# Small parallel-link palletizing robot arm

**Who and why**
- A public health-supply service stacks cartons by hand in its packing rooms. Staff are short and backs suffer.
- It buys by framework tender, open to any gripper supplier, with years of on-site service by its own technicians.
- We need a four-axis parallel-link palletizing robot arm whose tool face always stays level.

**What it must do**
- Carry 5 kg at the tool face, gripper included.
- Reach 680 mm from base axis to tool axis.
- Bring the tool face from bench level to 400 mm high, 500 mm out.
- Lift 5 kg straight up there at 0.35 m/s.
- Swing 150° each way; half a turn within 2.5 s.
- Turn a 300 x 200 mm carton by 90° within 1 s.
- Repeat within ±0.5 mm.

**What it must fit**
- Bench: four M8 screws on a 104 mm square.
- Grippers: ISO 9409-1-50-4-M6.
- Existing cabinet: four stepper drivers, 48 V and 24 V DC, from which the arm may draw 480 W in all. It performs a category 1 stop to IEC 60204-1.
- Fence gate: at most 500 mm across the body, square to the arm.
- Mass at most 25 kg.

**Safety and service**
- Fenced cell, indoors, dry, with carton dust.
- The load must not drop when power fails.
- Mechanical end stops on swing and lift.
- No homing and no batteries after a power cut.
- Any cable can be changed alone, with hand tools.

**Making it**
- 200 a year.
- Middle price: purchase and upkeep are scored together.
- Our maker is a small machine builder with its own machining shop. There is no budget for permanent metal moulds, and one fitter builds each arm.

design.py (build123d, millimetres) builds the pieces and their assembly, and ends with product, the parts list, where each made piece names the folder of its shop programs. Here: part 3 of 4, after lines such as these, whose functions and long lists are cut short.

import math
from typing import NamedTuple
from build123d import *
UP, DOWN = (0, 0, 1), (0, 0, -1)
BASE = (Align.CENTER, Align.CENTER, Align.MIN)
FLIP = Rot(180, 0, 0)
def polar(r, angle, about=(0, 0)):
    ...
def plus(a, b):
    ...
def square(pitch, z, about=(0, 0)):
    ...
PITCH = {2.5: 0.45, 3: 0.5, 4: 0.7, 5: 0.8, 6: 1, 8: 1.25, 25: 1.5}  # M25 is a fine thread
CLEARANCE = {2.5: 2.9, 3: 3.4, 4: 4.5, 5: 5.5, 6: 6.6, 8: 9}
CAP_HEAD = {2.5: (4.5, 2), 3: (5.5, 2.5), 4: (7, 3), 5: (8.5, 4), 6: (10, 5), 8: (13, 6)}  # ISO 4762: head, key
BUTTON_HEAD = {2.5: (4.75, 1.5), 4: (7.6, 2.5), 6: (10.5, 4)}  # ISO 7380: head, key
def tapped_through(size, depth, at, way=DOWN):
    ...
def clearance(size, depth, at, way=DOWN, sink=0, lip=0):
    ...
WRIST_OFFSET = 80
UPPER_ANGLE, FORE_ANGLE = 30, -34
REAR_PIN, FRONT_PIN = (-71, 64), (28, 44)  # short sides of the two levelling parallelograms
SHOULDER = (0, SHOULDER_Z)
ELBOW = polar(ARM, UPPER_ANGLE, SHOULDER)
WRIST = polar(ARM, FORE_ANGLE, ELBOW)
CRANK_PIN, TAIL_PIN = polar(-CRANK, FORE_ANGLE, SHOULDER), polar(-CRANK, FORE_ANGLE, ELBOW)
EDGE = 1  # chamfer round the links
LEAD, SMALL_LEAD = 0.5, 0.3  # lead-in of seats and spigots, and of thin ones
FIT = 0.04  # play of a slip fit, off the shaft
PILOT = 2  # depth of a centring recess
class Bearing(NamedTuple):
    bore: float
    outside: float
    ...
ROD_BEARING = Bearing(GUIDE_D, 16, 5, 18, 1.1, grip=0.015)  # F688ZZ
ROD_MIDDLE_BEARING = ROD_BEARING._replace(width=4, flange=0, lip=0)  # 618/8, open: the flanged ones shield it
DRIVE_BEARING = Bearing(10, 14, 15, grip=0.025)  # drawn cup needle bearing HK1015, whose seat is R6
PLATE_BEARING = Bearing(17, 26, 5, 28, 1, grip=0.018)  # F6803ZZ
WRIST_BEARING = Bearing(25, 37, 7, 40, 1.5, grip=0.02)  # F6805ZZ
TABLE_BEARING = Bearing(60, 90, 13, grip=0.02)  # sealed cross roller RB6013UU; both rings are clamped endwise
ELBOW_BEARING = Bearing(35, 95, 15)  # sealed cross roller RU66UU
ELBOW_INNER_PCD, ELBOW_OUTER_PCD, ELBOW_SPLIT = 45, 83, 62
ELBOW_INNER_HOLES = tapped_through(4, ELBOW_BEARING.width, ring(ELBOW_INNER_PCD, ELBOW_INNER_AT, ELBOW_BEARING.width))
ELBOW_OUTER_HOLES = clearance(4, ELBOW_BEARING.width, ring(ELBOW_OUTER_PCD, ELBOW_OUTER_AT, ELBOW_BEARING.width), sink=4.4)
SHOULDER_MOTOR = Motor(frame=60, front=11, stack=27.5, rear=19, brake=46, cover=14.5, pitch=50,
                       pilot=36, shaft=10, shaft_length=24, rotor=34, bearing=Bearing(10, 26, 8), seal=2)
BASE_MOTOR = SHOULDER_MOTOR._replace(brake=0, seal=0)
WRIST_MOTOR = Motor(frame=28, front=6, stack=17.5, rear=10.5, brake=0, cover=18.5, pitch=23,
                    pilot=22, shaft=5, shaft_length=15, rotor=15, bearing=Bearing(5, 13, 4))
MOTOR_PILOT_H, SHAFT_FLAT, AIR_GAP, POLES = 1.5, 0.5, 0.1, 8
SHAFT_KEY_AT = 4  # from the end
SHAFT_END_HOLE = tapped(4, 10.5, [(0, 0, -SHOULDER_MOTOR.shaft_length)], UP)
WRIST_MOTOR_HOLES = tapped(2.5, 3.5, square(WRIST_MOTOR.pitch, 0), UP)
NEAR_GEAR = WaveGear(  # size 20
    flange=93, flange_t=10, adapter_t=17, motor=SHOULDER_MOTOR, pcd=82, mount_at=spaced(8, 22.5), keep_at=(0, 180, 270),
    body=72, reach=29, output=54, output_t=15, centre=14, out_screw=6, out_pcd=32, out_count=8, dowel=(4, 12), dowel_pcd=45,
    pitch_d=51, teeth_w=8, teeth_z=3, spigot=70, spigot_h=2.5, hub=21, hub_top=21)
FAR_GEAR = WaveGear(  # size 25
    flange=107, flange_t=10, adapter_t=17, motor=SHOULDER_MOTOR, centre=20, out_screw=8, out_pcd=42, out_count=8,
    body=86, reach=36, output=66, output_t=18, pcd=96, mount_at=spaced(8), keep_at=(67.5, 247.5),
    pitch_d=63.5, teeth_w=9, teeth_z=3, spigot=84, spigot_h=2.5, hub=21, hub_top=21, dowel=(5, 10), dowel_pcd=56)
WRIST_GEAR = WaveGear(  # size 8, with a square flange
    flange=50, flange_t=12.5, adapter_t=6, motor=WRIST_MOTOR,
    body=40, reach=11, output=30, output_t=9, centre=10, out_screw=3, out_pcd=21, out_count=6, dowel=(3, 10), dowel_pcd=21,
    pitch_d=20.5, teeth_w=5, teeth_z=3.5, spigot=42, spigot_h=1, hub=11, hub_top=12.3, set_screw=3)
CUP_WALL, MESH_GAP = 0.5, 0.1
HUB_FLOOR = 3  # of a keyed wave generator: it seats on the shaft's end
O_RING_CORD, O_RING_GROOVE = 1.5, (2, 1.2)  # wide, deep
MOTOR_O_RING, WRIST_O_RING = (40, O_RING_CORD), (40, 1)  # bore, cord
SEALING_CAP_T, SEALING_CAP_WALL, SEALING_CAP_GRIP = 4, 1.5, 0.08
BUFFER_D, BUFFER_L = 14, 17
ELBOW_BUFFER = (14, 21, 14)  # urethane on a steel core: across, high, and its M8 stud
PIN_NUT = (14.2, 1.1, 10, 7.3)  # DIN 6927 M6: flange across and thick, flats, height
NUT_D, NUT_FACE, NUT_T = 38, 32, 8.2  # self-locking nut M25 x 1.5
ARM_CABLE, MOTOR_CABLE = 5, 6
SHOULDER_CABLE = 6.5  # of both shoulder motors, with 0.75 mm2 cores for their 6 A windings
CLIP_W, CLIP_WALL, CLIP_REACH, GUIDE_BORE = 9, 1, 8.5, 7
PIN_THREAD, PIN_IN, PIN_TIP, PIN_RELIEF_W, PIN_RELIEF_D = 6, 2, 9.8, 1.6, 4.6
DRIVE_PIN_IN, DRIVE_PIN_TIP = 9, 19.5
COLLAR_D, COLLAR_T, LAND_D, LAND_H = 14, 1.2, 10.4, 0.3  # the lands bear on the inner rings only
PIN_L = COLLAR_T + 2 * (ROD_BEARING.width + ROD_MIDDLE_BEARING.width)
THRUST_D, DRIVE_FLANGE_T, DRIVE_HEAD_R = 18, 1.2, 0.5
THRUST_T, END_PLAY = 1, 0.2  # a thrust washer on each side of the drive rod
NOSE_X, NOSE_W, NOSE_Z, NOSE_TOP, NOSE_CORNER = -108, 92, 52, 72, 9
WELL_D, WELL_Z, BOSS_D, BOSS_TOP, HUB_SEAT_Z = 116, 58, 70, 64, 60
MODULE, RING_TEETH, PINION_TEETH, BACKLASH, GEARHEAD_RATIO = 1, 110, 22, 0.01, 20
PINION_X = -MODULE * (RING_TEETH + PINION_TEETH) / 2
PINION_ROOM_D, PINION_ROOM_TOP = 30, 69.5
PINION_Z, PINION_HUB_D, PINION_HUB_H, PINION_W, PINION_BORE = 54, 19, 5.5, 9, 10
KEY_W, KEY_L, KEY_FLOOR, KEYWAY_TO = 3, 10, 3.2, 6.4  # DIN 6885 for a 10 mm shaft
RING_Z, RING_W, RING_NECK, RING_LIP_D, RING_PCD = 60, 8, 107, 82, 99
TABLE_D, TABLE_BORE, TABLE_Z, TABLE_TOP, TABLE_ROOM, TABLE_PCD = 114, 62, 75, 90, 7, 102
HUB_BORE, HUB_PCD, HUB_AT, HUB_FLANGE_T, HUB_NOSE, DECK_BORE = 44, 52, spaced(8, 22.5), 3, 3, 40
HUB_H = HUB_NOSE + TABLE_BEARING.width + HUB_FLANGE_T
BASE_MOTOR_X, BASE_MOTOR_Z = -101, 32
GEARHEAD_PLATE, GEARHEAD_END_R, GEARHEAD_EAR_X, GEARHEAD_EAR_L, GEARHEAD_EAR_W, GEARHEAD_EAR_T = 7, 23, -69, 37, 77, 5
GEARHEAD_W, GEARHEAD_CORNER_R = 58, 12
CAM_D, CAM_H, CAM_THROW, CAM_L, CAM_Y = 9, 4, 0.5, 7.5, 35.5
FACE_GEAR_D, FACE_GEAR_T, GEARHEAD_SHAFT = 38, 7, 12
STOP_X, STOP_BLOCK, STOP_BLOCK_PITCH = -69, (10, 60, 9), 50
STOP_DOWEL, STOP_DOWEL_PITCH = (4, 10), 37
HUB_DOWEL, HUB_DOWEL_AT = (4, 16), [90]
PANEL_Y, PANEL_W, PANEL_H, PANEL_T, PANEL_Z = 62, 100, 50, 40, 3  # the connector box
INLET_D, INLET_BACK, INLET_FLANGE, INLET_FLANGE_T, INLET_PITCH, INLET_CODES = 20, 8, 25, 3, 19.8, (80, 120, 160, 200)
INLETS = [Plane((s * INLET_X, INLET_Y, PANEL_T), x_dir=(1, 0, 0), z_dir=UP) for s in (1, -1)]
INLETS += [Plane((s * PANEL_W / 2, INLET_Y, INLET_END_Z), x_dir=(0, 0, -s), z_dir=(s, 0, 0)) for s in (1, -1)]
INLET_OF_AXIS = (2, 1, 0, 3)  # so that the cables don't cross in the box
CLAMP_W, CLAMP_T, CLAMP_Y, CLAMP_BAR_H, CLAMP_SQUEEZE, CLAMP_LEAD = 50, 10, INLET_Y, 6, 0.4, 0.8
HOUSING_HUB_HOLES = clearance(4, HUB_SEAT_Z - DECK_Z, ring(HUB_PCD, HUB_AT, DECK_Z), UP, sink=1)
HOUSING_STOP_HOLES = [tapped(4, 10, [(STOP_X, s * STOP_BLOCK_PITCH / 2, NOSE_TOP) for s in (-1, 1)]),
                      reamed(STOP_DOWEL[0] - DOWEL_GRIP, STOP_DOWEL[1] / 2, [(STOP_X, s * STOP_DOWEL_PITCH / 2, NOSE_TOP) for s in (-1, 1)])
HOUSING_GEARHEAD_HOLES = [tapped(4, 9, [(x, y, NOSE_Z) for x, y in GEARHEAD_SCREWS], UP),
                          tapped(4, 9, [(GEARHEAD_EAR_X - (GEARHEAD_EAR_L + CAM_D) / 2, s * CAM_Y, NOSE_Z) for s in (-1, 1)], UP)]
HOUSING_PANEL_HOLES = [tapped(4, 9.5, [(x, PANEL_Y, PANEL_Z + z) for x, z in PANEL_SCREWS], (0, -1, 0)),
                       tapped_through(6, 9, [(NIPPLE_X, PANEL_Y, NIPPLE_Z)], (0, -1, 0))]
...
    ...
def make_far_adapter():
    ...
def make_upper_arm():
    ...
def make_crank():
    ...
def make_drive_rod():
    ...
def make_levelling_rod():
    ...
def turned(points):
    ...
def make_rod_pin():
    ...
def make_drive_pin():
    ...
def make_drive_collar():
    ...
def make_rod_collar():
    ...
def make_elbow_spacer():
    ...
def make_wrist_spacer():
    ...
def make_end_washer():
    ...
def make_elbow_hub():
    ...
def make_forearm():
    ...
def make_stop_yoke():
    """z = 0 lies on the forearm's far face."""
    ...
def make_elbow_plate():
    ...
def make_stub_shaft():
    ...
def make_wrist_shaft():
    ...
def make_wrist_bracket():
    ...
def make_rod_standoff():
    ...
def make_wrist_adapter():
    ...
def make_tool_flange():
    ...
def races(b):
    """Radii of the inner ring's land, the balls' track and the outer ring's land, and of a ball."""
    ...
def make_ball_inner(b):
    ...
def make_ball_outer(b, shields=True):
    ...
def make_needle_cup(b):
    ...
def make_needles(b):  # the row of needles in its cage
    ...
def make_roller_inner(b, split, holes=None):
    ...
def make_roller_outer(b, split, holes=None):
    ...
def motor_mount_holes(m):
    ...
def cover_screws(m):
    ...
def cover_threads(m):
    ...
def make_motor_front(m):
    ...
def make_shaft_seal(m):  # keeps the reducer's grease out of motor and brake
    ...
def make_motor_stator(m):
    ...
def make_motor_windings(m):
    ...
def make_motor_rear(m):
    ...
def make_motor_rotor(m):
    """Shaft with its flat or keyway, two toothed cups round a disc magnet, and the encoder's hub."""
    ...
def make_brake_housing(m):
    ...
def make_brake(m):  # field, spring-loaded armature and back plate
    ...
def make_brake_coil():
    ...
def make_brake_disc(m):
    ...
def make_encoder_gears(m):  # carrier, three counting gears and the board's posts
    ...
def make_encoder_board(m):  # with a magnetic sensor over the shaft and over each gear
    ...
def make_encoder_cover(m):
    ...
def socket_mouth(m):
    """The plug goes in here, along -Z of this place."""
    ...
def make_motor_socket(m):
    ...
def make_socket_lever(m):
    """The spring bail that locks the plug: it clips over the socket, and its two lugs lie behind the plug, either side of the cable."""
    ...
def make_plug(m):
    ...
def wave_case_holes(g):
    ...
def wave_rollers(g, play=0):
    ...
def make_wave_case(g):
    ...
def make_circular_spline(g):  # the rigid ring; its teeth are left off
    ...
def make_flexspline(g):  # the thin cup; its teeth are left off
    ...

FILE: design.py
def make_wave_output(g):
    r, z0, z1 = (g.output - FIT) / 2, -g.reach, g.output_t - g.reach
    with BuildPart() as p:
        revolve(section(chamfered((g.centre / 2, z0, LEAD), (r, z0, LEAD), *wave_rollers(g), (r, z1), (g.centre / 2, z1, SMALL_LEAD))), Axis.Z)
        cut_holes(g.out_holes, g.dowel_hole)
    return p.part


def wave_set_screw(g):
    return tapped_through(g.set_screw, (g.hub - g.motor.shaft) / 2 + SHAFT_FLAT + 0.5, [(g.hub / 2, 0, g.set_screw_z)], (-1, 0, 0))


def make_wave_generator(g):  # hub and cam, drawn round
    cam, top = 0.39 * g.pitch_d, g.teeth_z + g.teeth_w
    with BuildPart() as p:
        revolve(section(chamfered((g.motor.shaft / 2, g.teeth_z), (cam, g.teeth_z), (cam, top), (g.hub / 2, top),
                                  (g.hub / 2, g.hub_top), (g.motor.shaft / 2, g.hub_top, 0.3))), Axis.Z)
        if g.set_screw:
            cut_holes(wave_set_screw(g))
        else:
            with PolarLocations((cam + g.hub / 2) / 2, 8, 22.5):
                Hole((cam - g.hub / 2) / 3.2)
            revolve(band(CLEARANCE[SHAFT_END_HOLE.size] / 2, g.hub / 2, g.shaft_end - HUB_FLOOR, g.shaft_end), Axis.Z)
            with Locations((0, 0, g.shaft_end)):
                Box(KEYWAY_TO, KEY_W, g.hub_top, align=(Align.MIN, Align.CENTER, Align.MIN), mode=Mode.SUBTRACT)
    return p.part


def make_wave_bearing(g):  # the flexible ball bearing
    r0, r1, z0, z1 = 0.39 * g.pitch_d, g.pitch_d / 2 - 2 * CUP_WALL - FIT, g.teeth_z, g.teeth_z + g.teeth_w
    race = (r1 - r0) / 4
    with BuildPart() as p:
        revolve(section(chamfered((r0, z0), (r1, z0, 0.3), (r1, z1), (r0, z1))), Axis.Z)
        for z in (z0, z1 - g.teeth_w / 4):
            revolve(band(r0 + race, r1 - race, z, z + g.teeth_w / 4), Axis.Z, mode=Mode.SUBTRACT)
    return p.part


GEARHEAD_BEARING = Bearing(GEARHEAD_SHAFT, 24, 6)
GEARHEAD_FLOOR = BASE_MOTOR_Z - BASE_MOTOR.frame / 2
GEARHEAD_BEARINGS_AT = (GEARHEAD_FLOOR + 3, NOSE_Z - GEARHEAD_BEARING.width - 1)
FACE_GEAR_TOP = BASE_MOTOR_Z - BASE_MOTOR.shaft / 2 - MESH_GAP


def make_gearhead_case():
    m, x0 = BASE_MOTOR, BASE_MOTOR_X + GEARHEAD_PLATE
    x1, y, bore = PINION_X + GEARHEAD_END_R, GEARHEAD_W / 2, GEARHEAD_BEARING.outside / 2
    with BuildPart() as p:
        extrude(Plane.YZ.offset(BASE_MOTOR_X) * rounded(*[(y, z, 4) for y, z, _ in square(m.frame, 0, (0, BASE_MOTOR_Z))]), GEARHEAD_PLATE)
        chamfer(p.faces().sort_by(Axis.X)[-1].edges(), EDGE)
        extrude(Plane.XY.offset(GEARHEAD_FLOOR) * rounded((x0, -y, EDGE), (x1, -y, GEARHEAD_CORNER_R), (x1, y, GEARHEAD_CORNER_R), (x0, y, EDGE)),
                NOSE_Z - GEARHEAD_FLOOR)
        with BuildSketch(Plane.XY.offset(NOSE_Z)):
            with Locations((GEARHEAD_EAR_X, 0)):
                RectangleRounded(GEARHEAD_EAR_L, GEARHEAD_EAR_W, 2)
        extrude(amount=-GEARHEAD_EAR_T)
        with Locations((PINION_X, 0, 0)):
            add(turned(chamfered((0, NOSE_Z), ((PINION_ROOM_D - FIT) / 2, NOSE_Z),
                                 ((PINION_ROOM_D - FIT) / 2, PINION_Z - LEAD, LEAD), (0, PINION_Z - LEAD))))
            z0, z1 = GEARHEAD_BEARINGS_AT[0], GEARHEAD_BEARINGS_AT[1] + GEARHEAD_BEARING.width
            lip, room = races(GEARHEAD_BEARING)[2], FACE_GEAR_D / 2 + 1
            add(turned([(0, z0 - 1), (lip, z0 - 1), (lip, z0), (bore, z0), (bore, z0 + 7), (room, z0 + 7),
                        (room, z1 - 7), (bore, z1 - 7), (bore, z1), (lip, z1), (lip, z1 + 1),
                        (GEARHEAD_SHAFT / 2 + 0.2, z1 + 1), (GEARHEAD_SHAFT / 2 + 0.2, PINION_Z), (0, PINION_Z)]), mode=Mode.SUBTRACT)
        cut_bore(m.pilot, (BASE_MOTOR_X, 0, BASE_MOTOR_Z), 3, (1, 0, 0))
        cut_bore(m.shaft + 6, (BASE_MOTOR_X, 0, BASE_MOTOR_Z), m.shaft_length, (1, 0, 0), lead=0)
        cut_holes(*GEARHEAD_HOLES)
    return p.part


KEY_Z = PINION_Z + 1


def make_gearhead_output():  # face gear on the output shaft; its teeth are left off
    r, collar, z0, z1 = GEARHEAD_SHAFT / 2, races(GEARHEAD_BEARING)[0], GEARHEAD_BEARINGS_AT[0] + GEARHEAD_BEARING.width, GEARHEAD_BEARINGS_AT[1]
    gear, end = FACE_GEAR_D / 2, (PINION_BORE - FIT / 2) / 2
    with BuildPart() as p:
        revolve(section(chamfered((0, GEARHEAD_BEARINGS_AT[0]), (r, GEARHEAD_BEARINGS_AT[0]), (r, z0), (collar, z0),
                                  (collar, FACE_GEAR_TOP - FACE_GEAR_T), (gear, FACE_GEAR_TOP - FACE_GEAR_T), (gear, FACE_GEAR_TOP),
                                  (gear - 7, FACE_GEAR_TOP), (gear - 7, FACE_GEAR_TOP - 2), (collar, FACE_GEAR_TOP - 2), (collar, z1), (r, z1),
                                  (r, PINION_Z), (end, PINION_Z), (end, PINION_Z + PINION_H, LEAD), (0, PINION_Z + PINION_H))), Axis.Z)
        with Locations((KEY_FLOOR, 0, KEY_Z)):
            Box(2 * KEY_W, KEY_W, KEY_L, align=(Align.MIN, Align.CENTER, Align.MIN), mode=Mode.SUBTRACT)
    return p.part


# ================================================================ Bought: small parts
def make_key():
    with BuildPart() as p:
        Box(KEY_W, KEY_W, KEY_L, align=(Align.MIN, Align.CENTER, Align.MIN))
    return p.part


def screw(d, length, head, height, key, crown=0):
    with BuildPart() as p:
        revolve(section(chamfered((0, -length), (d / 2, -length, 0.12 * d), (d / 2, 0), (head / 2, 0),
                                  (head / 2, height, crown or 0.08 * d), (0, height))), Axis.Z)
        with BuildSketch(Plane.XY.offset(height)):
            RegularPolygon(key / 2, 6, major_radius=False)
        extrude(amount=-0.55 * min(height, d), mode=Mode.SUBTRACT)
    return p.part


def make_cap_screw(d, length):
    return screw(d, length, CAP_HEAD[d][0], d, CAP_HEAD[d][1])


def make_button_screw(d, length):
    return screw(d, length, BUTTON_HEAD[d][0], 0.55 * d, BUTTON_HEAD[d][1], crown=0.42 * d)


def make_stud_buffer(across, high, stud):
    return screw(8, stud, across, high, 5)


def make_mesh_cam():  # a screw whose head is off centre
    with BuildPart() as p:
        add(screw(4, CAM_L, CAM_D - 4 * CAM_THROW, CAM_H, 3))
        with BuildSketch():
            with Locations((0, CAM_THROW)):
                Circle(CAM_D / 2)
            Circle(2, mode=Mode.SUBTRACT)
        extrude(amount=CAM_H)
    return p.part


def make_pin_nut():
    flange, flange_t, flats, height = PIN_NUT
    with BuildPart() as p:
        Cylinder(flange / 2, flange_t, align=BASE)
        with BuildSketch():
            RegularPolygon(flats / 2, 6, major_radius=False)
        extrude(amount=height)
        Hole(PIN_THREAD / 2)
    return p.part


NIPPLE_L = 5.5


def make_grease_nipple():  # DIN 71412 A, M6
    with BuildPart() as p:
        revolve(section(chamfered((0.8, -NIPPLE_L), (3, -NIPPLE_L, 0.6), (3, 3), (2.2, 4), (2.2, 5.5), (3.25, 7), (3.25, 8), (2, 10), (0.8, 10))), Axis.Z)
        with BuildSketch():
            RegularPolygon(3.5, 6, major_radius=False)
            Circle(2, mode=Mode.SUBTRACT)
        extrude(amount=3)
    return p.part


def make_set_screw(d, length):
    with BuildPart() as p:
        revolve(section(chamfered((0, -length), (d / 2, -length, 0.12 * d), (d / 2, 0), (0, 0))), Axis.Z)
        with BuildSketch():
            RegularPolygon(d / 4, 6, major_radius=False)
        extrude(amount=-0.39 * length, mode=Mode.SUBTRACT)
    return p.part


def make_dowel(d, length):
    return turned(chamfered((0, 0), (d / 2, 0, 0.1 * d), (d / 2, length, 0.1 * d), (0, length)))


def make_tube(bore, outside, length):
    with BuildPart() as p:
        revolve(band(bore / 2, outside / 2, 0, length), Axis.Z)
    return p.part


def make_o_ring(bore, cord=O_RING_CORD):
    with BuildPart() as p:
        Torus((bore + cord) / 2, cord / 2)
    return p.part


def make_lock_nut():
    with BuildPart() as p:
        revolve(section(chamfered((WRIST_BEARING.bore / 2, 0), (NUT_FACE / 2, 0), (NUT_D / 2, 1.7),
                                  (NUT_D / 2, NUT_T, 0.3), (WRIST_BEARING.bore / 2, NUT_T))), Axis.Z)
        with PolarLocations(NUT_D / 2, 4):
            Box(4, 5, 2 * NUT_T, mode=Mode.SUBTRACT)
    return p.part


def make_sealing_cap(g):  # shuts the grease in behind the output's centre hole
    r, wall = (g.centre + SEALING_CAP_GRIP) / 2, SEALING_CAP_WALL
    return turned(chamfered((0, -SEALING_CAP_T), (r, -SEALING_CAP_T, 0.3), (r, 0, LEAD), (r - wall, 0),
                            (r - wall, wall - SEALING_CAP_T), (0, wall - SEALING_CAP_T)))


def clip_centre(cable):
    return cable / 2 + CLIP_WALL


def make_cable_clip(cable):
    """The screw stands at the origin; the cable runs along X, toward +Y of it."""
    with BuildPart() as p:
        with BuildSketch(Plane.YZ):
            with Locations((-CLIP_W / 2, 0)):
                Rectangle(CLIP_W / 2 + CLIP_REACH, 2 * CLIP_WALL, align=Align.MIN)
            with Locations((CLIP_REACH, clip_centre(cable))):
                Circle(clip_centre(cable) - 0.01)
                Circle(cable / 2, mode=Mode.SUBTRACT)
        extrude(amount=CLIP_W / 2, both=True)
        Hole(CLEARANCE[4] / 2)
    return p.part


INLET_SCREW_HOLES = clearance(2.5, INLET_FLANGE_T, square(INLET_PITCH, INLET_FLANGE_T))


def make_inlet(code):
    """M23 flange socket on the end of a ready-made cable; z = 0 lies on the box, and code is the angle between its two keys."""
    r = INLET_D / 2 - 0.1
    with BuildPart() as p:
        revolve(section(chamfered((0, -INLET_BACK), (r, -INLET_BACK, LEAD), (r, 0),
                                  (11.5, 0), (11.5, 20, 0.5), (9.5, 20), (9.5, 8), (0, 8))), Axis.Z)
        with BuildSketch():
            RectangleRounded(INLET_FLANGE, INLET_FLANGE, 2)
        extrude(amount=INLET_FLANGE_T)
        with Locations(*[Rot(0, 0, a) * Pos(0, 9.5, 8) for a in (0, code)]):
            Box(2, 2, 11, align=BASE)
        cut_holes(INLET_SCREW_HOLES)
    return p.part


# ================================================================ Places
def side(x, at, angle=0):
    """The place of a link whose far face lies at x, pivot at (u, z), at that angle above level."""
    u, z = polar(1, angle)
    return Plane((x, -at[0], at[1]), x_dir=(0, -u, z), z_dir=(-1, 0, 0)).location


def spot(place, point=(0, 0, 0)):
    return [round(v, 3) for v in (place * Pos(*point)).position]


def heading(place, way):
    return [round(v, 4) for v in (place * Pos(*way)).position - place.position]


def copies(name, which):
    return [f"{name}-{k}" for k in (range(1, which + 1) if isinstance(which, int) else which)]


if __name__ == "__main__":
    # Base
    at_stop_block = Pos(STOP_X, 0, NOSE_TOP)
    at_panel = Plane((0, PANEL_Y, PANEL_Z), x_dir=(-1, 0, 0), z_dir=(0, 1, 0)).location
    at_inlets = [at_panel * INLETS[k].location for k in INLET_OF_AXIS]
    at_clamp = at_panel * Pos(0, 0, -CLAMP_T)
    at_hub = Pos(0, 0, BOSS_TOP - HUB_NOSE)
    at_ring, at_table = Pos(0, 0, RING_Z), Pos(0, 0, TABLE_Z)
    at_gearhead_shaft = Pos(PINION_X, 0, 0) * Rot(0, 0, 180 + 180 / PINION_TEETH)
    at_pinion = at_gearhead_shaft * Pos(0, 0, PINION_Z)
    at_base_motor = Plane((BASE_MOTOR_X, 0, BASE_MOTOR_Z), x_dir=DOWN, z_dir=(-1, 0, 0)).location
    # Turret
    at_plate = Pos(0, 0, TABLE_TOP)
    at_near_upright, at_far_upright = side(NEAR_SEAT + NEAR_T, SHOULDER), side(FAR_SEAT, SHOULDER)
    at_near_gear, at_far_gear = side(NEAR_SEAT, SHOULDER), side(FAR_SEAT, SHOULDER) * Rot(0, 180, 0)
    shoulder_drives = [(at_far_gear, FAR_GEAR), (at_near_gear, NEAR_GEAR)]
    at_adapters = [place * Pos(0, 0, g.flange_t) for place, g in shoulder_drives]
    at_motors = [place * Pos(0, 0, g.motor_z) for place, g in shoulder_drives]
    at_shaft_ends = [place * Pos(0, 0, g.shaft_end) for place, g in shoulder_drives]
    at_finger = at_far_upright * Pos(0, 0, -FINGER_T)
    at_far_output, at_near_output = at_far_gear * Rot(0, 0, -UPPER_ANGLE), at_near_gear * Rot(0, 0, FORE_ANGLE)
    at_ties = [at_plate * Pos(x, y, PLATE_T) for x, y in (NEAR_TIE, FAR_TIE)]
    at_plate_clip = at_plate * Pos(*PLATE_CLIP, PLATE_T) * Rot(0, 0, 90)
    at_buffers = [at_far_upright * h.seats()[0] for h in FAR_INNER_HOLES[:2]] + [at_near_upright * NEAR_STOP_HOLE.seats()[0]]
    # Links
    at_upper = side(UPPER_X, SHOULDER, UPPER_ANGLE)
    at_crank = side(CRANK_X, SHOULDER, FORE_ANGLE + 180)
    at_fore = side(CRANK_X, ELBOW, FORE_ANGLE)
    at_elbow_outer, at_elbow_inner = side(ELBOW_X, ELBOW, UPPER_ANGLE), side(ELBOW_X, ELBOW, FORE_ANGLE)
    at_elbow_hub = at_elbow_inner * Pos(0, 0, ELBOW_BEARING.width)
    at_lever = side(LEVEL_X, ELBOW)
    at_stub = side(STUB_X, ELBOW, UPPER_ANGLE) * Rot(0, 0, 2 * STUB_AT[0]) * FLIP
    at_lever_bearings = [at_stub * Pos(0, 0, STUB_SEAT), at_stub * Pos(0, 0, STUB_SEAT + LEVER_STACK) * FLIP]
    at_drive_rod = side(CRANK_X - CRANK_T - ROD_GAP, CRANK_PIN, UPPER_ANGLE)

    at_level_rods = [side(LEVEL_X + ROD_GAP + LEVEL_ROD_T, plus(SHOULDER, REAR_PIN), UPPER_ANGLE),
                     side(LEVEL_X + ROD_GAP + LEVEL_ROD_T, plus(ELBOW, FRONT_PIN), FORE_ANGLE)]
    at_pins = [side(CRANK_X - CRANK_T, at) for at in (CRANK_PIN, TAIL_PIN)]
    at_pins += [side(LEVEL_X, plus(at, pin)) * FLIP for at, pin in ((SHOULDER, REAR_PIN), (ELBOW, REAR_PIN), (ELBOW, FRONT_PIN), (WRIST, FRONT_PIN))]
    at_needles = [pin * Pos(0, 0, ROD_GAP + (ROD_T - DRIVE_BEARING.width) / 2) for pin in at_pins[:2]]
    at_thrust_washers = [pin * Pos(0, 0, z) for z in (DRIVE_COLLAR_T, DRIVE_PIN_L - THRUST_T) for pin in at_pins[:2]]
    at_rod_bearings = [pin * end for pin in at_pins[2:] for end in (Pos(0, 0, COLLAR_T), Pos(0, 0, PIN_L) * FLIP)]
    at_middle_bearings = [pin * Pos(0, 0, COLLAR_T + ROD_BEARING.width + k * ROD_MIDDLE_BEARING.width) for pin in at_pins[2:] for k in (0, 1)]
    at_upper_clips = [at_upper * Plane((u, UPPER_W / 2, UPPER_T / 2), x_dir=(s, 0, 0), z_dir=(0, 1, 0)).location for u, s in zip(CLIP_HOLES_U, (-1, 1))]
    at_guide, at_fore_clip = [at_fore * Pos(u, v, FORE_POCKET_DEPTH) * FLIP for u, v in FORE_CLIP_HOLES[::2]]
    # Wrist
    at_shaft = side(SHAFT_X, WRIST, FORE_ANGLE) * FLIP
    at_wrist_bearings = [at_shaft * Pos(0, 0, SHAFT_SEAT), at_shaft * Pos(0, 0, SHAFT_SEAT + WRIST_STACK) * FLIP]
    at_bracket = side(BRACKET_X, WRIST)
    at_wrist_clip = at_bracket * Pos(*WRIST_CLIP) * FLIP
    at_clips = [*at_upper_clips, at_fore_clip, at_wrist_clip, at_plate_clip]
    at_wrist_gear = Pos(0, -WRIST[0] - WRIST_OFFSET, WRIST[1] + SHELF_TOP) * Rot(0, 0, -90)
    at_wrist_adapter = at_wrist_gear * Pos(0, 0, WRIST_GEAR.flange_t)
    at_wrist_motor = at_wrist_gear * Pos(0, 0, WRIST_GEAR.motor_z)
    at_flange = at_wrist_gear * Pos(0, 0, -WRIST_GEAR.reach - FLANGE_T)

    bm, sm, wm = BASE_MOTOR, SHOULDER_MOTOR, WRIST_MOTOR
    cap = {size: make_cap_screw(*size) for size in [(2.5, 5), (2.5, 8), (3, 8), (3, 12), (3, 25), (4, 12), (4, 16), (4, 20), (4, 40),
                                                    (5, 25), (5, 35), (6, 8), (6, 16), (8, 20), (8, 30)]}
    cover_screw, level_rod = make_button_screw(2.5, 20), make_levelling_rod()
    motor_inner, motor_outer, plug = make_ball_inner(sm.bearing), make_ball_outer(sm.bearing), make_plug(sm)
    rod_inner, rod_outer = make_ball_inner(ROD_BEARING), make_ball_outer(ROD_BEARING)
    table_split = (TABLE_BEARING.bore + TABLE_BEARING.outside) / 2 - 2

    def at_each(places, piece):
        return [place * piece for place in places]

    def in_holes(place, holes, piece, lift=0):
        return [place * seat * piece for seat in holes.seats(lift)]

    def on_shaft(places, m, piece):
        return [place * Pos(0, 0, z) * piece for place in places for z in m.bearings_at]

    def dowel_in(place, holes, size):
        return in_holes(place, holes, make_dowel(*size), -holes.depth)

    def cap_in(place, g):
        return place * Pos(0, 0, g.output_t - g.reach) * make_sealing_cap(g)

    def set_screw_in(place, g, length):
        return place * Pos(g.motor.shaft / 2 - SHAFT_FLAT + length, 0, g.set_screw_z) * Rot(0, 90, 0)

    assembly = Compound(children=[
        Pos() * make_base_housing(),  # Base housing-1
        *in_holes(Pos(), HOUSING_PANEL_HOLES[1], make_grease_nipple()),  # Grease nipple
        *dowel_in(Pos(), HOUSING_STOP_HOLES[1], STOP_DOWEL),  # Stop block dowel
        at_stop_block * make_stop_block(),  # Stop block-1
        *in_holes(at_stop_block, STOP_BLOCK_HOLES[0], make_button_screw(4, 16)),  # Stop block screw
        *in_holes(at_stop_block, STOP_BLOCK_HOLES[1], cap[6, 8]),  # Turn stop screw
        at_panel * make_connector_box(),  # Connector box-1
        *in_holes(at_panel, PANEL_SCREW_HOLES, cap[4, 20]),  # Connector box screw
        at_inlets[0] * make_inlet(INLET_CODES[0]),  # Base socket A-1
        at_inlets[1] * make_inlet(INLET_CODES[1]),  # Base socket B-1
        at_inlets[2] * make_inlet(INLET_CODES[2]),  # Base socket C-1
        at_inlets[3] * make_inlet(INLET_CODES[3]),  # Base socket D-1
        *[c for place in at_inlets for c in in_holes(place, INLET_SCREW_HOLES, cap[2.5, 8])],  # Socket screw
        at_clamp * make_clamp_saddle(),  # Clamp saddle-1
        *in_holes(at_clamp, CLAMP_HOLES[0], cap[4, 20]),  # Clamp saddle screw
        at_clamp * make_clamp_bar(),  # Clamp bar-1
        *in_holes(at_clamp, CLAMP_BAR_HOLES, make_button_screw(4, 16)),  # Clamp bar screw
        Pos(0, 0, BOSS_TOP) * make_roller_inner(TABLE_BEARING, table_split),  # Table bearing inner ring-1
        Pos(0, 0, BOSS_TOP) * make_roller_outer(TABLE_BEARING, table_split),  # Table bearing outer ring-1
        at_hub * make_bearing_hub(),  # Bearing hub-1
        *dowel_in(at_hub, HUB_HOLES[1], HUB_DOWEL),  # Hub dowel
        at_hub * Pos(0, 0, HUB_H) * make_cable_sleeve(),  # Cable sleeve-1
        *in_holes(Pos(), HOUSING_HUB_HOLES, cap[4, 20]),  # Hub screw
        at_ring * make_ring_gear(),  # Ring gear-1
        at_table * make_output_table(),  # Output table-1
        *in_holes(at_table, TABLE_HOLES[0], cap[4, 16]),  # Table screw
        *dowel_in(at_table, TABLE_HOLES[2], (5, 16)),  # Table dowel

        Pos() * make_gearhead_case(),  # Gearhead case-1
        at_gearhead_shaft * make_gearhead_output(),  # Gearhead face gear-1
        *at_each([Pos(PINION_X, 0, z) for z in GEARHEAD_BEARINGS_AT], make_ball_inner(GEARHEAD_BEARING)),  # Gearhead bearing inner ring
        *at_each([Pos(PINION_X, 0, z) for z in GEARHEAD_BEARINGS_AT], make_ball_outer(GEARHEAD_BEARING)),  # Gearhead bearing outer ring
        *in_holes(Pos(), GEARHEAD_HOLES[0], cap[4, 12]),  # Gearhead screw
        *in_holes(Pos(), HOUSING_GEARHEAD_HOLES[1], make_mesh_cam()),  # Mesh cam
        at_gearhead_shaft * Pos(KEY_FLOOR, 0, KEY_Z) * make_key(),  # Pinion key-1
        at_pinion * make_pinion(),  # Pinion-1
        *in_holes(at_pinion, PINION_HOLE, make_set_screw(3, 3), KEY_FLOOR + KEY_W + 3 - PINION_HUB_D / 2),  # Pinion set screw
        at_base_motor * make_motor_front(bm),  # Base motor front bracket-1
        at_base_motor * make_motor_stator(bm),  # Base motor stator-1
        at_base_motor * make_motor_windings(bm),  # Base motor windings-1
        at_base_motor * make_motor_rotor(bm),  # Base motor rotor-1
        *on_shaft([at_base_motor], bm, motor_inner),  # Base motor bearing inner ring
        *on_shaft([at_base_motor], bm, motor_outer),  # Base motor bearing outer ring
        at_base_motor * make_motor_rear(bm),  # Base motor rear bracket-1
        at_base_motor * make_encoder_gears(bm),  # Base encoder gears-1
        at_base_motor * make_encoder_board(bm),  # Base encoder board-1
        at_base_motor * make_encoder_cover(bm),  # Base encoder cover-1
        at_base_motor * make_motor_socket(bm),  # Base motor socket-1
        *in_holes(at_base_motor, cover_screws(bm), cover_screw),  # Encoder cover screw
        *in_holes(at_base_motor, motor_mount_holes(bm), cap[4, 12]),  # Base motor screw
        at_base_motor * socket_mouth(bm) * plug,  # Motor plug-1
        at_base_motor * make_socket_lever(bm),  # Base socket lever-1

        at_plate * make_turret_plate(),  # Turret plate-1
        *in_holes(at_plate, PLATE_TOP_HOLES[0], cap[6, 16]),  # Turret plate screw
        *in_holes(at_plate, PLATE_TOP_HOLES[2], make_dowel(4, 12), DOWEL_DEPTH - 12),  # Upright dowel
        *in_holes(at_plate, PLATE_UNDER_HOLES, cap[6, 16]),  # Upright screw
        at_near_upright * make_near_upright(),  # Near upright-1
        at_far_upright * make_far_upright(),  # Far upright-1
        at_finger * make_stop_finger(),  # Stop finger-1
        *in_holes(at_finger, FINGER_HOLES, make_button_screw(6, 20)),  # Stop finger screw
        *at_each(at_buffers, make_tube(8.2, BUFFER_D, BUFFER_L)),  # Stop buffer
        *at_each([place * Pos(0, 0, BUFFER_L) for place in at_buffers], cap[8, 30]),  # Buffer screw

        at_far_gear * make_wave_case(FAR_GEAR),  # Far reducer case-1
        at_far_gear * make_circular_spline(FAR_GEAR),  # Far circular spline-1
        at_far_output * make_flexspline(FAR_GEAR),  # Far flexspline-1
        at_far_output * make_wave_output(FAR_GEAR),  # Far reducer output-1
        cap_in(at_far_output, FAR_GEAR),  # Far sealing cap-1
        *dowel_in(at_upper, UPPER_CLOCK_HOLE, FAR_GEAR.dowel),  # Far output dowel
        at_far_gear * make_wave_generator(FAR_GEAR),  # Far wave generator-1
        at_far_gear * make_wave_bearing(FAR_GEAR),  # Far wave bearing-1
        at_adapters[0] * make_far_adapter(),  # Far adapter-1
        at_adapters[0] * Pos(0, 0, O_RING_GROOVE[1] / 2) * make_o_ring(FAR_GEAR.spigot),  # Far O-ring-1
        at_near_gear * make_wave_case(NEAR_GEAR),  # Near reducer case-1
        at_near_gear * make_circular_spline(NEAR_GEAR),  # Near circular spline-1
        at_near_output * make_flexspline(NEAR_GEAR),  # Near flexspline-1
        at_near_output * make_wave_output(NEAR_GEAR),  # Near reducer output-1
        cap_in(at_near_output, NEAR_GEAR),  # Near sealing cap-1
        *dowel_in(at_crank, CRANK_HOLES[2], NEAR_GEAR.dowel),  # Near output dowel
        at_near_gear * make_wave_generator(NEAR_GEAR),  # Near wave generator-1
        at_near_gear * make_wave_bearing(NEAR_GEAR),  # Near wave bearing-1
        at_adapters[1] * make_near_adapter(),  # Near adapter-1
        at_adapters[1] * Pos(0, 0, O_RING_GROOVE[1] / 2) * make_o_ring(NEAR_GEAR.spigot),  # Near O-ring-1
        *in_holes(at_adapters[0], adapter_holes(FAR_GEAR)[0], cap[5, 35]),  # Reducer screw
        *in_holes(at_adapters[1], adapter_holes(NEAR_GEAR)[0], cap[5, 35]),  # Reducer screw
        *in_holes(at_adapters[0], adapter_holes(FAR_GEAR)[1], cap[5, 25]),  # Adapter screw
        *in_holes(at_adapters[1], adapter_holes(NEAR_GEAR)[1], cap[5, 25]),  # Adapter screw
        *at_each([place * Pos(KEY_FLOOR, 0, SHAFT_KEY_AT) for place in at_shaft_ends], make_key()),  # Wave generator key
        *at_each([place * Pos(0, 0, -HUB_FLOOR) * FLIP for place in at_shaft_ends], cap[4, 12]),  # Wave generator screw
        *at_each([place * Pos(0, 0, -O_RING_GROOVE[1] / 2) for place in at_motors], make_o_ring(*MOTOR_O_RING)),  # Motor O-ring
        *at_each(at_motors, make_motor_front(sm)),  # Arm motor front bracket
        *at_each(at_motors, make_shaft_seal(sm)),  # Arm motor shaft seal
        *at_each(at_motors, make_motor_stator(sm)),  # Arm motor stator
        *at_each(at_motors, make_motor_windings(sm)),  # Arm motor windings
        *at_each(at_motors, make_motor_rotor(sm)),  # Arm motor rotor
        *on_shaft(at_motors, sm, motor_inner),  # Arm motor bearing inner ring
        *on_shaft(at_motors, sm, motor_outer),  # Arm motor bearing outer ring
        *at_each(at_motors, make_motor_rear(sm)),  # Arm motor rear bracket
        *at_each(at_motors, make_brake_housing(sm)),  # Brake housing
        *at_each(at_motors, make_brake(sm)),  # Brake
        *at_each(at_motors, make_brake_coil()),  # Brake coil
        *at_each(at_motors, make_brake_disc(sm)),  # Brake disc
        *at_each(at_motors, make_encoder_gears(sm)),  # Arm encoder gears
        *at_each(at_motors, make_encoder_board(sm)),  # Arm encoder board
        *at_each(at_motors, make_encoder_cover(sm)),  # Arm encoder cover
        *at_each(at_motors, make_motor_socket(sm)),  # Arm motor socket
        *at_each(at_motors, make_socket_lever(sm)),  # Socket lever
        *[c for place in at_motors for c in in_holes(place, cover_screws(sm), cover_screw)],  # Encoder cover screw
        *[c for place in at_motors for c in in_holes(place, motor_mount_holes(sm), cap[4, 16])],  # Arm motor screw
        *at_each([place * socket_mouth(sm) for place in at_motors], plug),  # Motor plug

        at_upper * make_upper_arm(),  # Upper arm-1
        *in_holes(at_upper, UPPER_NEAR_HOLES[0], cap[8, 20]),  # Upper arm screw
        at_crank * make_crank(),  # Crank-1
        *in_holes(at_crank * Pos(0, 0, CRANK_T - PILOT) * FLIP, CRANK_HOLES[0], cap[6, 16]),  # Crank screw
        at_elbow_outer * make_roller_outer(ELBOW_BEARING, ELBOW_SPLIT, ELBOW_OUTER_HOLES),  # Elbow bearing outer ring-1
        at_elbow_inner * make_roller_inner(ELBOW_BEARING, ELBOW_SPLIT, ELBOW_INNER_HOLES),  # Elbow bearing inner ring-1
        *in_holes(at_elbow_outer, ELBOW_OUTER_HOLES, cap[4, 20]),  # Elbow bearing screw
        *in_holes(at_upper, UPPER_NEAR_HOLES[4], make_stud_buffer(*ELBOW_BUFFER)),  # Elbow buffer
        at_elbow_hub * make_elbow_hub(),  # Elbow hub-1
        at_fore * make_forearm(),  # Forearm-1
        *in_holes(at_fore, FORE_NEAR_HOLES[0], cap[4, 40]),  # Forearm screw
        at_fore * make_stop_yoke(),  # Stop yoke-1
        *in_holes(at_fore, YOKE_HOLES, cap[6, 16]),  # Yoke screw
        at_stub * make_stub_shaft(),  # Stub shaft-1
        *in_holes(at_stub, STUB_HOLES[0], cap[4, 12]),  # Stub shaft screw
        at_lever * make_elbow_plate(),  # Elbow plate-1
        *at_each(at_lever_bearings, make_ball_inner(PLATE_BEARING)),  # Elbow plate bearing inner ring
        *at_each(at_lever_bearings, make_ball_outer(PLATE_BEARING)),  # Elbow plate bearing outer ring
        at_stub * Pos(0, 0, STUB_SEAT + PLATE_BEARING.width) * make_elbow_spacer(),  # Elbow spacer-1
        at_stub * Pos(0, 0, STUB_SEAT + LEVER_STACK) * make_end_washer(),  # End washer-1
        at_stub * Pos(0, 0, STUB_SEAT + LEVER_STACK + END_WASHER_T) * cap[6, 16],  # End washer screw-1

        at_drive_rod * make_drive_rod(),  # Drive rod-1
        *at_each(at_level_rods, level_rod),  # Levelling rod
        *at_each(at_pins[:2], make_drive_pin()),  # Drive pin
        *at_each([pin * Pos(0, 0, -CRANK_T) * FLIP for pin in at_pins[:2]], make_pin_nut()),  # Drive pin nut
        *at_each(at_pins[:2], make_drive_collar()),  # Drive collar
        *at_each(at_thrust_washers, make_tube(DRIVE_BEARING.bore + FIT, THRUST_D, THRUST_T)),  # Thrust washer
        *at_each(at_needles, make_needle_cup(DRIVE_BEARING)),  # Drive bearing cup
        *at_each(at_needles, make_needles(DRIVE_BEARING)),  # Drive bearing needles
        *at_each(at_pins[2:], make_rod_pin()),  # Rod pin
        *at_each(at_pins[2:], make_rod_collar()),  # Rod collar
        *at_each(at_rod_bearings, rod_inner),  # Rod bearing inner ring
        *at_each(at_rod_bearings, rod_outer),  # Rod bearing outer ring
        *at_each(at_middle_bearings, make_ball_inner(ROD_MIDDLE_BEARING)),  # Rod middle bearing inner ring
        *at_each(at_middle_bearings, make_ball_outer(ROD_MIDDLE_BEARING, shields=False)),  # Rod middle bearing outer ring
        *at_each(at_clips, make_cable_clip(ARM_CABLE)),  # Cable clip
        *at_each(at_ties, make_cable_clip(SHOULDER_CABLE)),  # Tie mount
        at_guide * make_cable_clip(GUIDE_BORE),  # Cable guide-1
        *at_each([place * Pos(0, 0, 2 * CLIP_WALL) for place in [*at_clips, *at_ties, at_guide]], make_button_screw(4, 8)),  # Clip screw

        at_shaft * make_wrist_shaft(),  # Wrist shaft-1
        *in_holes(at_shaft, SHAFT_HOLES, cap[4, 12]),  # Wrist shaft screw
        *at_each(at_wrist_bearings, make_ball_inner(WRIST_BEARING)),  # Wrist bearing inner ring
        *at_each(at_wrist_bearings, make_ball_outer(WRIST_BEARING)),  # Wrist bearing outer ring
        at_shaft * Pos(0, 0, SHAFT_SEAT + WRIST_BEARING.width) * make_wrist_spacer(),  # Wrist spacer-1
        at_shaft * Pos(0, 0, SHAFT_SEAT + WRIST_STACK) * make_lock_nut(),  # Lock nut-1
        at_bracket * make_wrist_bracket(),  # Wrist bracket-1
        at_pins[5] * Pos(0, 0, -STANDOFF_L) * make_rod_standoff(),  # Rod standoff-1
        at_wrist_gear * make_wave_case(WRIST_GEAR),  # Wrist reducer case-1
        at_wrist_gear * make_circular_spline(WRIST_GEAR),  # Wrist circular spline-1
        at_wrist_gear * make_flexspline(WRIST_GEAR),  # Wrist flexspline-1
        at_wrist_gear * make_wave_output(WRIST_GEAR),  # Wrist reducer output-1
        cap_in(at_wrist_gear, WRIST_GEAR),  # Wrist sealing cap-1
        *in_holes(at_flange, FLANGE_HOLES[3], make_dowel(*WRIST_GEAR.dowel), -WRIST_GEAR.dowel[1]),  # Wrist output dowel
        at_wrist_gear * make_wave_generator(WRIST_GEAR),  # Wrist wave generator-1
        at_wrist_gear * make_wave_bearing(WRIST_GEAR),  # Wrist wave bearing-1
        set_screw_in(at_wrist_gear, WRIST_GEAR, 3) * make_set_screw(3, 3),  # Wrist set screw-1
        at_wrist_adapter * make_wrist_adapter(),  # Wrist adapter-1
        at_wrist_adapter * Pos(0, 0, (WRIST_GEAR.spigot_h + WRIST_RECESS) / 2) * make_o_ring(*WRIST_O_RING),  # Wrist O-ring-1
        *in_holes(at_wrist_gear, wave_case_holes(WRIST_GEAR)[0], cap[3, 25], WRIST_GEAR.adapter_t),  # Wrist reducer screw
        *in_holes(at_wrist_gear, wave_case_holes(WRIST_GEAR)[1], cap[3, 12], WRIST_GEAR.adapter_t),  # Wrist adapter screw
        *in_holes(at_wrist_adapter, WRIST_ADAPTER_HOLES[1], cap[2.5, 5]),  # Wrist motor screw
        at_wrist_motor * make_motor_front(wm),  # Wrist motor front bracket-1
        at_wrist_motor * make_motor_stator(wm),  # Wrist motor stator-1
        at_wrist_motor * make_motor_windings(wm),  # Wrist motor windings-1

        at_wrist_motor * make_motor_rotor(wm),  # Wrist motor rotor-1
        *on_shaft([at_wrist_motor], wm, make_ball_inner(wm.bearing)),  # Wrist motor bearing inner ring
        *on_shaft([at_wrist_motor], wm, make_ball_outer(wm.bearing)),  # Wrist motor bearing outer ring
        at_wrist_motor * make_motor_rear(wm),  # Wrist motor rear bracket-1
        at_wrist_motor * make_encoder_gears(wm),  # Wrist encoder gears-1
        at_wrist_motor * make_encoder_board(wm),  # Wrist encoder board-1
        at_wrist_motor * make_encoder_cover(wm),  # Wrist encoder cover-1
        at_wrist_motor * make_motor_socket(wm),  # Wrist motor socket-1
        at_wrist_motor * socket_mouth(wm) * make_plug(wm),  # Wrist plug-1
        at_flange * make_tool_flange(),  # Tool flange-1
        *in_holes(at_flange, FLANGE_HOLES[2], cap[3, 8]),  # Flange screw, thread lock
    ])

    # ------------------------------------------------------------ Pieces
    ALUMINIUM, STEEL, ALLOY_STEEL = "aluminium 6061-T6", "steel C45", "alloy steel 42CrMo4"
    GREY, BLACK, STAINLESS, PLATED = "#a9aaa7 paint", "#232426 plastic", "stainless steel", "zinc steel"

    def made(name, *holes, material=ALUMINIUM, finish="aluminium", threads=()):
        threads = [t for h in holes for t in h.threads()] + list(threads)
        return {name: {"folder": name.lower().replace(" ", "_"), "material": material, "finish": finish, **({"threads": threads} if threads else {})}}

    def part(finish, grams, *holes, material="steel"):
        threads = [t for h in holes for t in h.threads()]
        return {"finish": finish, "material": material, "grams": grams, **({"threads": threads} if threads else {})}

    def unit(bought, parts):
        return {name: {"bought": bought, **entry} for name, entry in parts.items()}

    def male(d, z0, z1):
        return {"male": True, "d": d, "pitch": PITCH[d], "from": [0, 0, z0], "to": [0, 0, z1]}

    def bearing(name, bought, inner, outer, inner_holes=()):
        return unit(bought, {f"{name} inner ring": part("steel", inner, *inner_holes), f"{name} outer ring": part("steel", outer)})

    def motor_parts(name, grams, front_holes=(), rear_holes=(), rotor_holes=()):
        front, stator, windings, rotor, inner, outer, rear, gears, board, cover, socket = grams
        return {f"{name} motor front bracket": part("aluminium", front, *front_holes, material="aluminium"),
                f"{name} motor stator": part("#2b2c2e paint", stator),
                f"{name} motor windings": part("copper", windings, material="copper"), f"{name} motor rotor": part("steel", rotor, *rotor_holes),
                f"{name} motor bearing inner ring": part("steel", inner), f"{name} motor bearing outer ring": part("steel", outer),
                f"{name} motor rear bracket": part(GREY, rear, *rear_holes, material="aluminium"),
                f"{name} encoder gears": part("white plastic", gears, material="acetal (POM)"),
                f"{name} encoder board": part("green plastic", board, material="FR4"),
                f"{name} encoder cover": part(BLACK, cover, material="PBT-GF30"),
                f"{name} motor socket": part(BLACK, socket, material="PBT-GF30")}

    def wave_parts(name, g, grams):
        case, spline, cup, output, cam, balls = grams
        return {f"{name} reducer case": part(PLATED, case, *wave_case_holes(g)),
                f"{name} circular spline": part("steel", spline), f"{name} flexspline": part("steel", cup),
                f"{name} reducer output": part("steel", output, g.out_holes),
                f"{name} wave generator": part("blackened steel", cam, *([wave_set_screw(g)] if g.set_screw else [])),
                f"{name} wave bearing": part("steel", balls)}

    FRAME_60 = (75, 360, 130, 210, 7, 12, 110, 8, 5, 25, 8)
    base_drive = motor_parts("Base", FRAME_60, rear_holes=[cover_threads(bm)]) | {
        "Gearhead case": part(GREY, 340, *GEARHEAD_HOLES, material="aluminium"), "Gearhead face gear": part("steel", 110),
        "Gearhead bearing inner ring": part("steel", 4), "Gearhead bearing outer ring": part("steel", 7)}
    arm_motor = motor_parts("Arm", FRAME_60, rotor_holes=[SHAFT_END_HOLE]) | {
        "Brake housing": part(GREY, 130, cover_threads(sm), material="aluminium"),
        "Brake": part("steel", 190), "Brake coil": part("copper", 50, material="copper"),
        "Brake disc": part("#6b4a2b plastic", 15), "Arm motor shaft seal": part("black rubber", 1.5, material="rubber NBR")}
    wrist_motor = motor_parts("Wrist", (10, 58, 20, 34, 1, 2, 16, 1, 1, 6, 1), front_holes=[WRIST_MOTOR_HOLES])
    far_gear, near_gear = wave_parts("Far", FAR_GEAR, (630, 190, 60, 390, 150, 55)), wave_parts("Near", NEAR_GEAR, (440, 125, 35, 235, 95, 30))
    wrist_gear = wave_parts("Wrist", WRIST_GEAR, (85, 45, 4, 45, 8, 2))
    # Cap screws are of class 12.9 and button heads of 10.9. All go in with thread lock.
    standard = {"Stop block screw": "ISO7380 M4x16", "Turn stop screw": "ISO4762 M6x8",
                "Stop block dowel": "ISO2338 4x10", "Hub dowel": "ISO2338 4x16", "Socket screw": "ISO4762 M2.5x8",
                "Far output dowel": "ISO2338 5x10", "Near output dowel": "ISO2338 4x12", "Wrist output dowel": "ISO2338 3x10",
                "Yoke screw": "ISO4762 M6x16", "Connector box screw": "ISO4762 M4x20",
                "Hub screw": "ISO4762 M4x20", "Table screw": "ISO4762 M4x16",
                "Table dowel": "ISO2338 5x16", "Gearhead screw": "ISO4762 M4x12", "Pinion set screw": "ISO4026 M3x3",
                "Encoder cover screw": "ISO7380 M2.5x20", "Base motor screw": "ISO4762 M4x12",
                "Clamp saddle screw": "ISO4762 M4x20", "Clamp bar screw": "ISO7380 M4x16",
                "Turret plate screw": "ISO4762 M6x16", "Upright dowel": "ISO2338 4x12",
                "Upright screw": "ISO4762 M6x16", "Reducer screw": "ISO4762 M5x35",
                "Adapter screw": "ISO4762 M5x25", "Wave generator screw": "ISO4762 M4x12",
                "Stop finger screw": "ISO7380 M6x20", "Arm motor screw": "ISO4762 M4x16", "Upper arm screw": "ISO4762 M8x20",
                "Crank screw": "ISO4762 M6x16", "Elbow bearing screw": "ISO4762 M4x20", "Forearm screw": "ISO4762 M4x40",
                "Stub shaft screw": "ISO4762 M4x12", "End washer screw": "ISO4762 M6x16",
                "Clip screw": "ISO7380 M4x8", "Wrist shaft screw": "ISO4762 M4x12", "Wrist set screw": "ISO4026 M3x3",
                "Wrist reducer screw": "ISO4762 M3x25", "Wrist adapter screw": "ISO4762 M3x12",
                "Wrist motor screw": "ISO4762 M2.5x5", "Flange screw, thread lock": "ISO4762 M3x8"}
    pieces = {
        **made("Base housing", *HOUSING_STOP_HOLES, *HOUSING_GEARHEAD_HOLES, *HOUSING_PANEL_HOLES, material="aluminium A356", finish="#3d3d4b paint"),
        **made("Stop block", *STOP_BLOCK_HOLES, material=STEEL, finish="blackened steel"),
        **made("Connector box", PANEL_CLAMP_HOLES, *[threads for _, threads in PANEL_HOLES]),
        **made("Clamp saddle", *CLAMP_HOLES), **made("Clamp bar"),
        **made("Cable sleeve", material="acetal (POM)", finish=BLACK),
        **made("Stop finger", material="mild steel S235", finish="blackened steel"),
        **made("Bearing hub", *HUB_HOLES, material=STEEL, finish="blackened steel"),
        **made("Ring gear", RING_HOLES, material=ALLOY_STEEL, finish="steel"),
        **made("Pinion", PINION_HOLE, material=ALLOY_STEEL, finish="steel"),
        **made("Output table", *TABLE_HOLES, material=STEEL, finish="blackened steel"),
        **made("Turret plate", *PLATE_TOP_HOLES),
        **made("Near upright", *NEAR_SEAT_HOLES, NEAR_STOP_HOLE, *NEAR_FOOT_HOLES),
        **made("Far upright", *FAR_SEAT_HOLES, *FAR_INNER_HOLES, *FAR_FOOT_HOLES),
        **made("Near adapter", *adapter_holes(NEAR_GEAR)),
        **made("Far adapter", *adapter_holes(FAR_GEAR)),
        **made("Upper arm", *UPPER_NEAR_HOLES, UPPER_STUB_HOLES, *UPPER_EDGE_HOLES),
        **made("Crank", *CRANK_HOLES),
        **made("Drive rod", DRIVE_ROD_HOLES),
        **made("Levelling rod", LEVEL_ROD_HOLES),
        **made("Rod pin", material=ALLOY_STEEL, finish="nickel", threads=[male(PIN_THREAD, -PIN_TIP, -PIN_IN - PIN_RELIEF_W)]),
        **made("Drive pin", material="case-hardening steel 16MnCr5", finish="nickel",
               threads=[male(PIN_THREAD, -DRIVE_PIN_TIP, -DRIVE_PIN_IN - PIN_RELIEF_W)]),
        **made("Drive collar", material=ALLOY_STEEL, finish="blackened steel"),
        **made("Rod collar", material=ALLOY_STEEL, finish="blackened steel"),
        **made("End washer", material=STEEL, finish="blackened steel"),
        **made("Elbow spacer"), **made("Wrist spacer"), **made("Elbow hub"), **made("Stop yoke"),
        **made("Forearm", *FORE_NEAR_HOLES, FORE_SHAFT_HOLES, FORE_YOKE_HOLES, *FORE_EDGE_HOLES),
        **made("Elbow plate", *LEVER_HOLES),
        **made("Stub shaft", *STUB_HOLES, material="stainless steel 303", finish=STAINLESS),
        **made("Wrist shaft", material="stainless steel 303", finish=STAINLESS, threads=[male(WRIST_BEARING.bore, SHAFT_L, SHAFT_THREAD_Z)]),
        **made("Wrist bracket", BRACKET_GEAR_HOLES, BRACKET_STUD_HOLE, BRACKET_CLIP_HOLE, *BRACKET_EDGE_HOLES),
        **made("Rod standoff", STANDOFF_HOLE, material="stainless steel 303", finish=STAINLESS,
               threads=[male(STUD_D, -STUD_L, -PIN_IN - STUD_RELIEF_W)]),
        **made("Wrist adapter"),
        **made("Tool flange", *FLANGE_HOLES),
        **unit("geared stepper motor, 60 mm frame, 1.0 N m, 48 V 3.8 A, absolute encoder, right-angle face gear reducer 20:1 for 7 N m, "
               "current limit preset to 1.6 A", base_drive),
        **unit("closed-loop stepper motor, 60 mm frame, 1.0 N m, high-speed winding 48 V 6 A 1.0 mH, pull-out torque at least 0.6 N m at 1333 rpm, "
               "absolute encoder, shaft seal, keyed shaft with M4 end thread, with power-off brake 0.5 N m", arm_motor),
        **unit("stepper motor, 28 mm frame, 0.095 N m, 24 V 1.6 A, absolute encoder", wrist_motor),
        **unit("strain wave reducer size 25, 100:1, with cross-roller bearing", far_gear),
        **unit("strain wave reducer size 20, 100:1, with cross-roller bearing", near_gear),
        **unit("strain wave reducer size 8, 50:1, with cross-roller bearing", wrist_gear),
        **bearing("Table bearing", "sealed cross-roller bearing RB6013UU 60x90x13", 130, 170),
        **bearing("Elbow bearing", "sealed cross-roller bearing RU66UU 35x95x15", 240, 380, [ELBOW_INNER_HOLES]),
        **bearing("Elbow plate bearing", "flanged ball bearing F6803ZZ C3 17x26x5", 4, 5),
        **bearing("Wrist bearing", "flanged ball bearing F6805ZZ C3 25x37x7", 10, 14),
        **unit("drawn cup needle roller bearing HK1015 10x14x15, greased",
               {"Drive bearing cup": part("steel", 2.5), "Drive bearing needles": part("steel", 3.5)}),
        "Thrust washer": {"bought": "self-lubricating polymer thrust washer 10x18x1", **part("#55565a plastic", 0.3, material="PA6-GF30")},
        **bearing("Rod bearing", "flanged ball bearing F688ZZ C3 8x16x5", 2, 2.5),
        **bearing("Rod middle bearing", "open ball bearing 618/8 C3 8x16x4, greased", 1.5, 1.6),
        **{name: {"bought": size, "finish": "steel" if "dowel" in name else PLATED} for name, size in standard.items()},
        "Buffer screw": {"bought": "ISO4762 M8x30", "finish": "#4c4a33 paint"},
        "Far O-ring": {"bought": f"ORING {FAR_GEAR.spigot}x{O_RING_CORD}", "material": "rubber NBR"},
        "Near O-ring": {"bought": f"ORING {NEAR_GEAR.spigot}x{O_RING_CORD}", "material": "rubber NBR"},
        "Motor O-ring": {"bought": "ORING {}x{}".format(*MOTOR_O_RING), "material": "rubber NBR"},
        "Wrist O-ring": {"bought": "ORING {}x{}".format(*WRIST_O_RING), "material": "rubber NBR"},
        **{f"{name} sealing cap": {"bought": f"rubber-coated steel sealing cap {g.centre}x{SEALING_CAP_T}", **part("black rubber", grams)}
           for name, g, grams in (("Far", FAR_GEAR, 2.5), ("Near", NEAR_GEAR, 1.5), ("Wrist", WRIST_GEAR, 0.8))},
        "Grease nipple": {"bought": "grease nipple DIN 71412 A M6", **part(PLATED, 3), "threads": [male(6, 0, -NIPPLE_L)]},
        "Mesh cam": {"bought": "eccentric cam screw M4, head 9x4, throw 0.5", **part("blackened steel", 2.5), "threads": [male(4, 0, -CAM_L)]},
        "Drive pin nut": {"bought": "all-metal flange lock nut DIN 6927 M6, class 10", **part(PLATED, 4),
                          "threads": [male(PIN_THREAD, 0, PIN_NUT[3]) | {"male": False}]},
        "Elbow buffer": {"bought": "urethane-covered steel stop buffer {}x{} with M8 stud".format(*ELBOW_BUFFER), **part("#6a6640 plastic", 25),
                         "threads": [male(8, 0, -ELBOW_BUFFER[2])]},
        **{name: {"bought": "parallel key DIN 6885 3x3x10", **part("steel", 0.7)} for name in ("Pinion key", "Wave generator key")},
        "Lock nut": {"bought": "self-locking shaft nut M25x1.5, 38x8.2", **part("steel", 31),
                     "threads": [male(WRIST_BEARING.bore, 0, NUT_T) | {"male": False}]},
        "Stop buffer": {"bought": "urethane-covered steel stop collar 8x14x17", **part("#6a6640 plastic", 7)},
        "Cable clip": {"bought": "nylon P-clip for 5 mm cable", **part(BLACK, 0.6, material="PA6")},
        "Cable guide": {"bought": "nylon P-clip for 7 mm cable", **part(BLACK, 0.8, material="PA6")},  # the cable twists freely in it
        "Tie mount": {"bought": "screw-on nylon mount with cable tie", **part(BLACK, 0.8, material="PA6")},
        **{f"Base socket {letter}": {"bought": f"M23 flange socket, 12 poles, 7 A, coded {code} degrees", **part("nickel", 45, material="brass")}
           for letter, code in zip("ABCD", INLET_CODES)},
        **{name: {"bought": "spring clip, the motor plug's locking bail", **part(STAINLESS, 4, material="stainless spring steel 301")}
           for name in ("Socket lever", "Base socket lever")},
        "Motor plug": {"bought": "keyed motor cable plug, 12 poles, 7 A on those of the windings", **part(BLACK, 6, material="PBT-GF30")},
        "Wrist plug": {"bought": "keyed straight motor cable plug with latch, 10 poles, 2 A", **part(BLACK, 2, material="PBT-GF30")},
    }

    # ------------------------------------------------------------ Bodies
    EYE_BEARINGS = ("Rod bearing", "Rod middle bearing")

    def motor(parts, k=1):
        """The copies of motor k: all of them, those that stand, and those that turn with the rotor."""
        whole = [c for name in parts for c in copies(name, (2 * k - 1, 2 * k) if "bearing" in name else [k])]
        turning = [c for c in whole if any(word in c for word in ("rotor", "inner ring", "disc", "face gear"))]
        return whole, [c for c in whole if c not in turning], turning

    def drive_eye(k):
        """What lies on the pin of the drive rod's eye k."""
        return [f"Drive pin-{k}", f"Drive pin nut-{k}", f"Drive collar-{k}"] + copies("Thrust washer", (k, k + 2))

    def eye(k):
        """What is fast to the pin of the levelling rods' eye k."""
        return [f"Rod pin-{k}", f"Rod collar-{k}"] + [c for name in EYE_BEARINGS for c in copies(f"{name} inner ring", (2 * k - 1, 2 * k))]

    def rod_rings(k):
        return [c for name in EYE_BEARINGS for c in copies(f"{name} outer ring", range(4 * k - 3, 4 * k + 1))]

    def ones(*names):
        return [f"{name}-1" for name in names]

    base_motor, far_motor, near_motor, tool_motor = motor(base_drive), motor(arm_motor, 1), motor(arm_motor, 2), motor(wrist_motor)
    on_turret = {"Table screw": 6, "Table dowel": 2, "Turret plate screw": 4, "Upright dowel": 4, "Upright screw": 8, "Stop buffer": 3,
                 "Buffer screw": 3, "Reducer screw": 16, "Adapter screw": 5, "Stop finger screw": 2, "Arm motor screw": 8, "Tie mount": 2,
                 "Motor O-ring": 2, "Socket lever": 2}
    bodies = {
        "base": ["Base housing-1"],
        "turret": ones("Table bearing outer ring", "Ring gear", "Output table", "Turret plate", "Near upright", "Far upright")
        + [f"{which} {name}-1" for which in ("Far", "Near") for name in ("reducer case", "circular spline", "adapter", "O-ring")]
        + far_motor[1] + near_motor[1] + eye(1) + ["Stop finger-1", "Motor plug-2", "Motor plug-3", "Cable clip-5"]
        + copies("Clip screw", (5, 6, 7))
        + copies("Encoder cover screw", range(5, 9)) + [c for name, count in on_turret.items() for c in copies(name, count)],
        "base pinion": [c for c in base_motor[2] if c.startswith("Gearhead")] + ones("Pinion", "Pinion key", "Pinion set screw"),
        "base rotor": [c for c in base_motor[2] if c.startswith("Base")],
        "upper arm": ones("Upper arm", "Far reducer output", "Far flexspline", "Far sealing cap", "Elbow bearing outer ring", "Stub shaft",
                          "Far output dowel", "Elbow buffer", "Elbow spacer", "End washer", "End washer screw") + copies("Upper arm screw", 8)
        + copies("Elbow bearing screw", 8) + copies("Stub shaft screw", 4)
        + copies("Elbow plate bearing inner ring", 2) + copies("Cable clip", 2) + copies("Clip screw", 2),
        "shoulder rotor": far_motor[2] + ones("Far wave generator", "Far wave bearing", "Wave generator key", "Wave generator screw"),
        "crank": ones("Crank", "Near reducer output", "Near flexspline", "Near sealing cap", "Near output dowel")
        + copies("Crank screw", 8) + drive_eye(1),
        "crank rotor": near_motor[2] + ones("Near wave generator", "Near wave bearing") + ["Wave generator key-2", "Wave generator screw-2"],
        "forearm": ones("Forearm", "Elbow hub", "Elbow bearing inner ring", "Stop yoke", "Wrist shaft", "Wrist spacer", "Lock nut", "Cable guide")
        + copies("Forearm screw", 8) + copies("Yoke screw", 2) + copies("Wrist shaft screw", 4)
        + copies("Wrist bearing inner ring", 2) + ["Cable clip-3"] + copies("Clip screw", (3, 8)) + drive_eye(2),
        "drive rod": ["Drive rod-1"] + copies("Drive bearing cup", 2) + copies("Drive bearing needles", 2),
        "rear rod": ["Levelling rod-1"] + rod_rings(1),
        "elbow plate": ["Elbow plate-1"] + copies("Elbow plate bearing outer ring", 2) + eye(2) + eye(3),
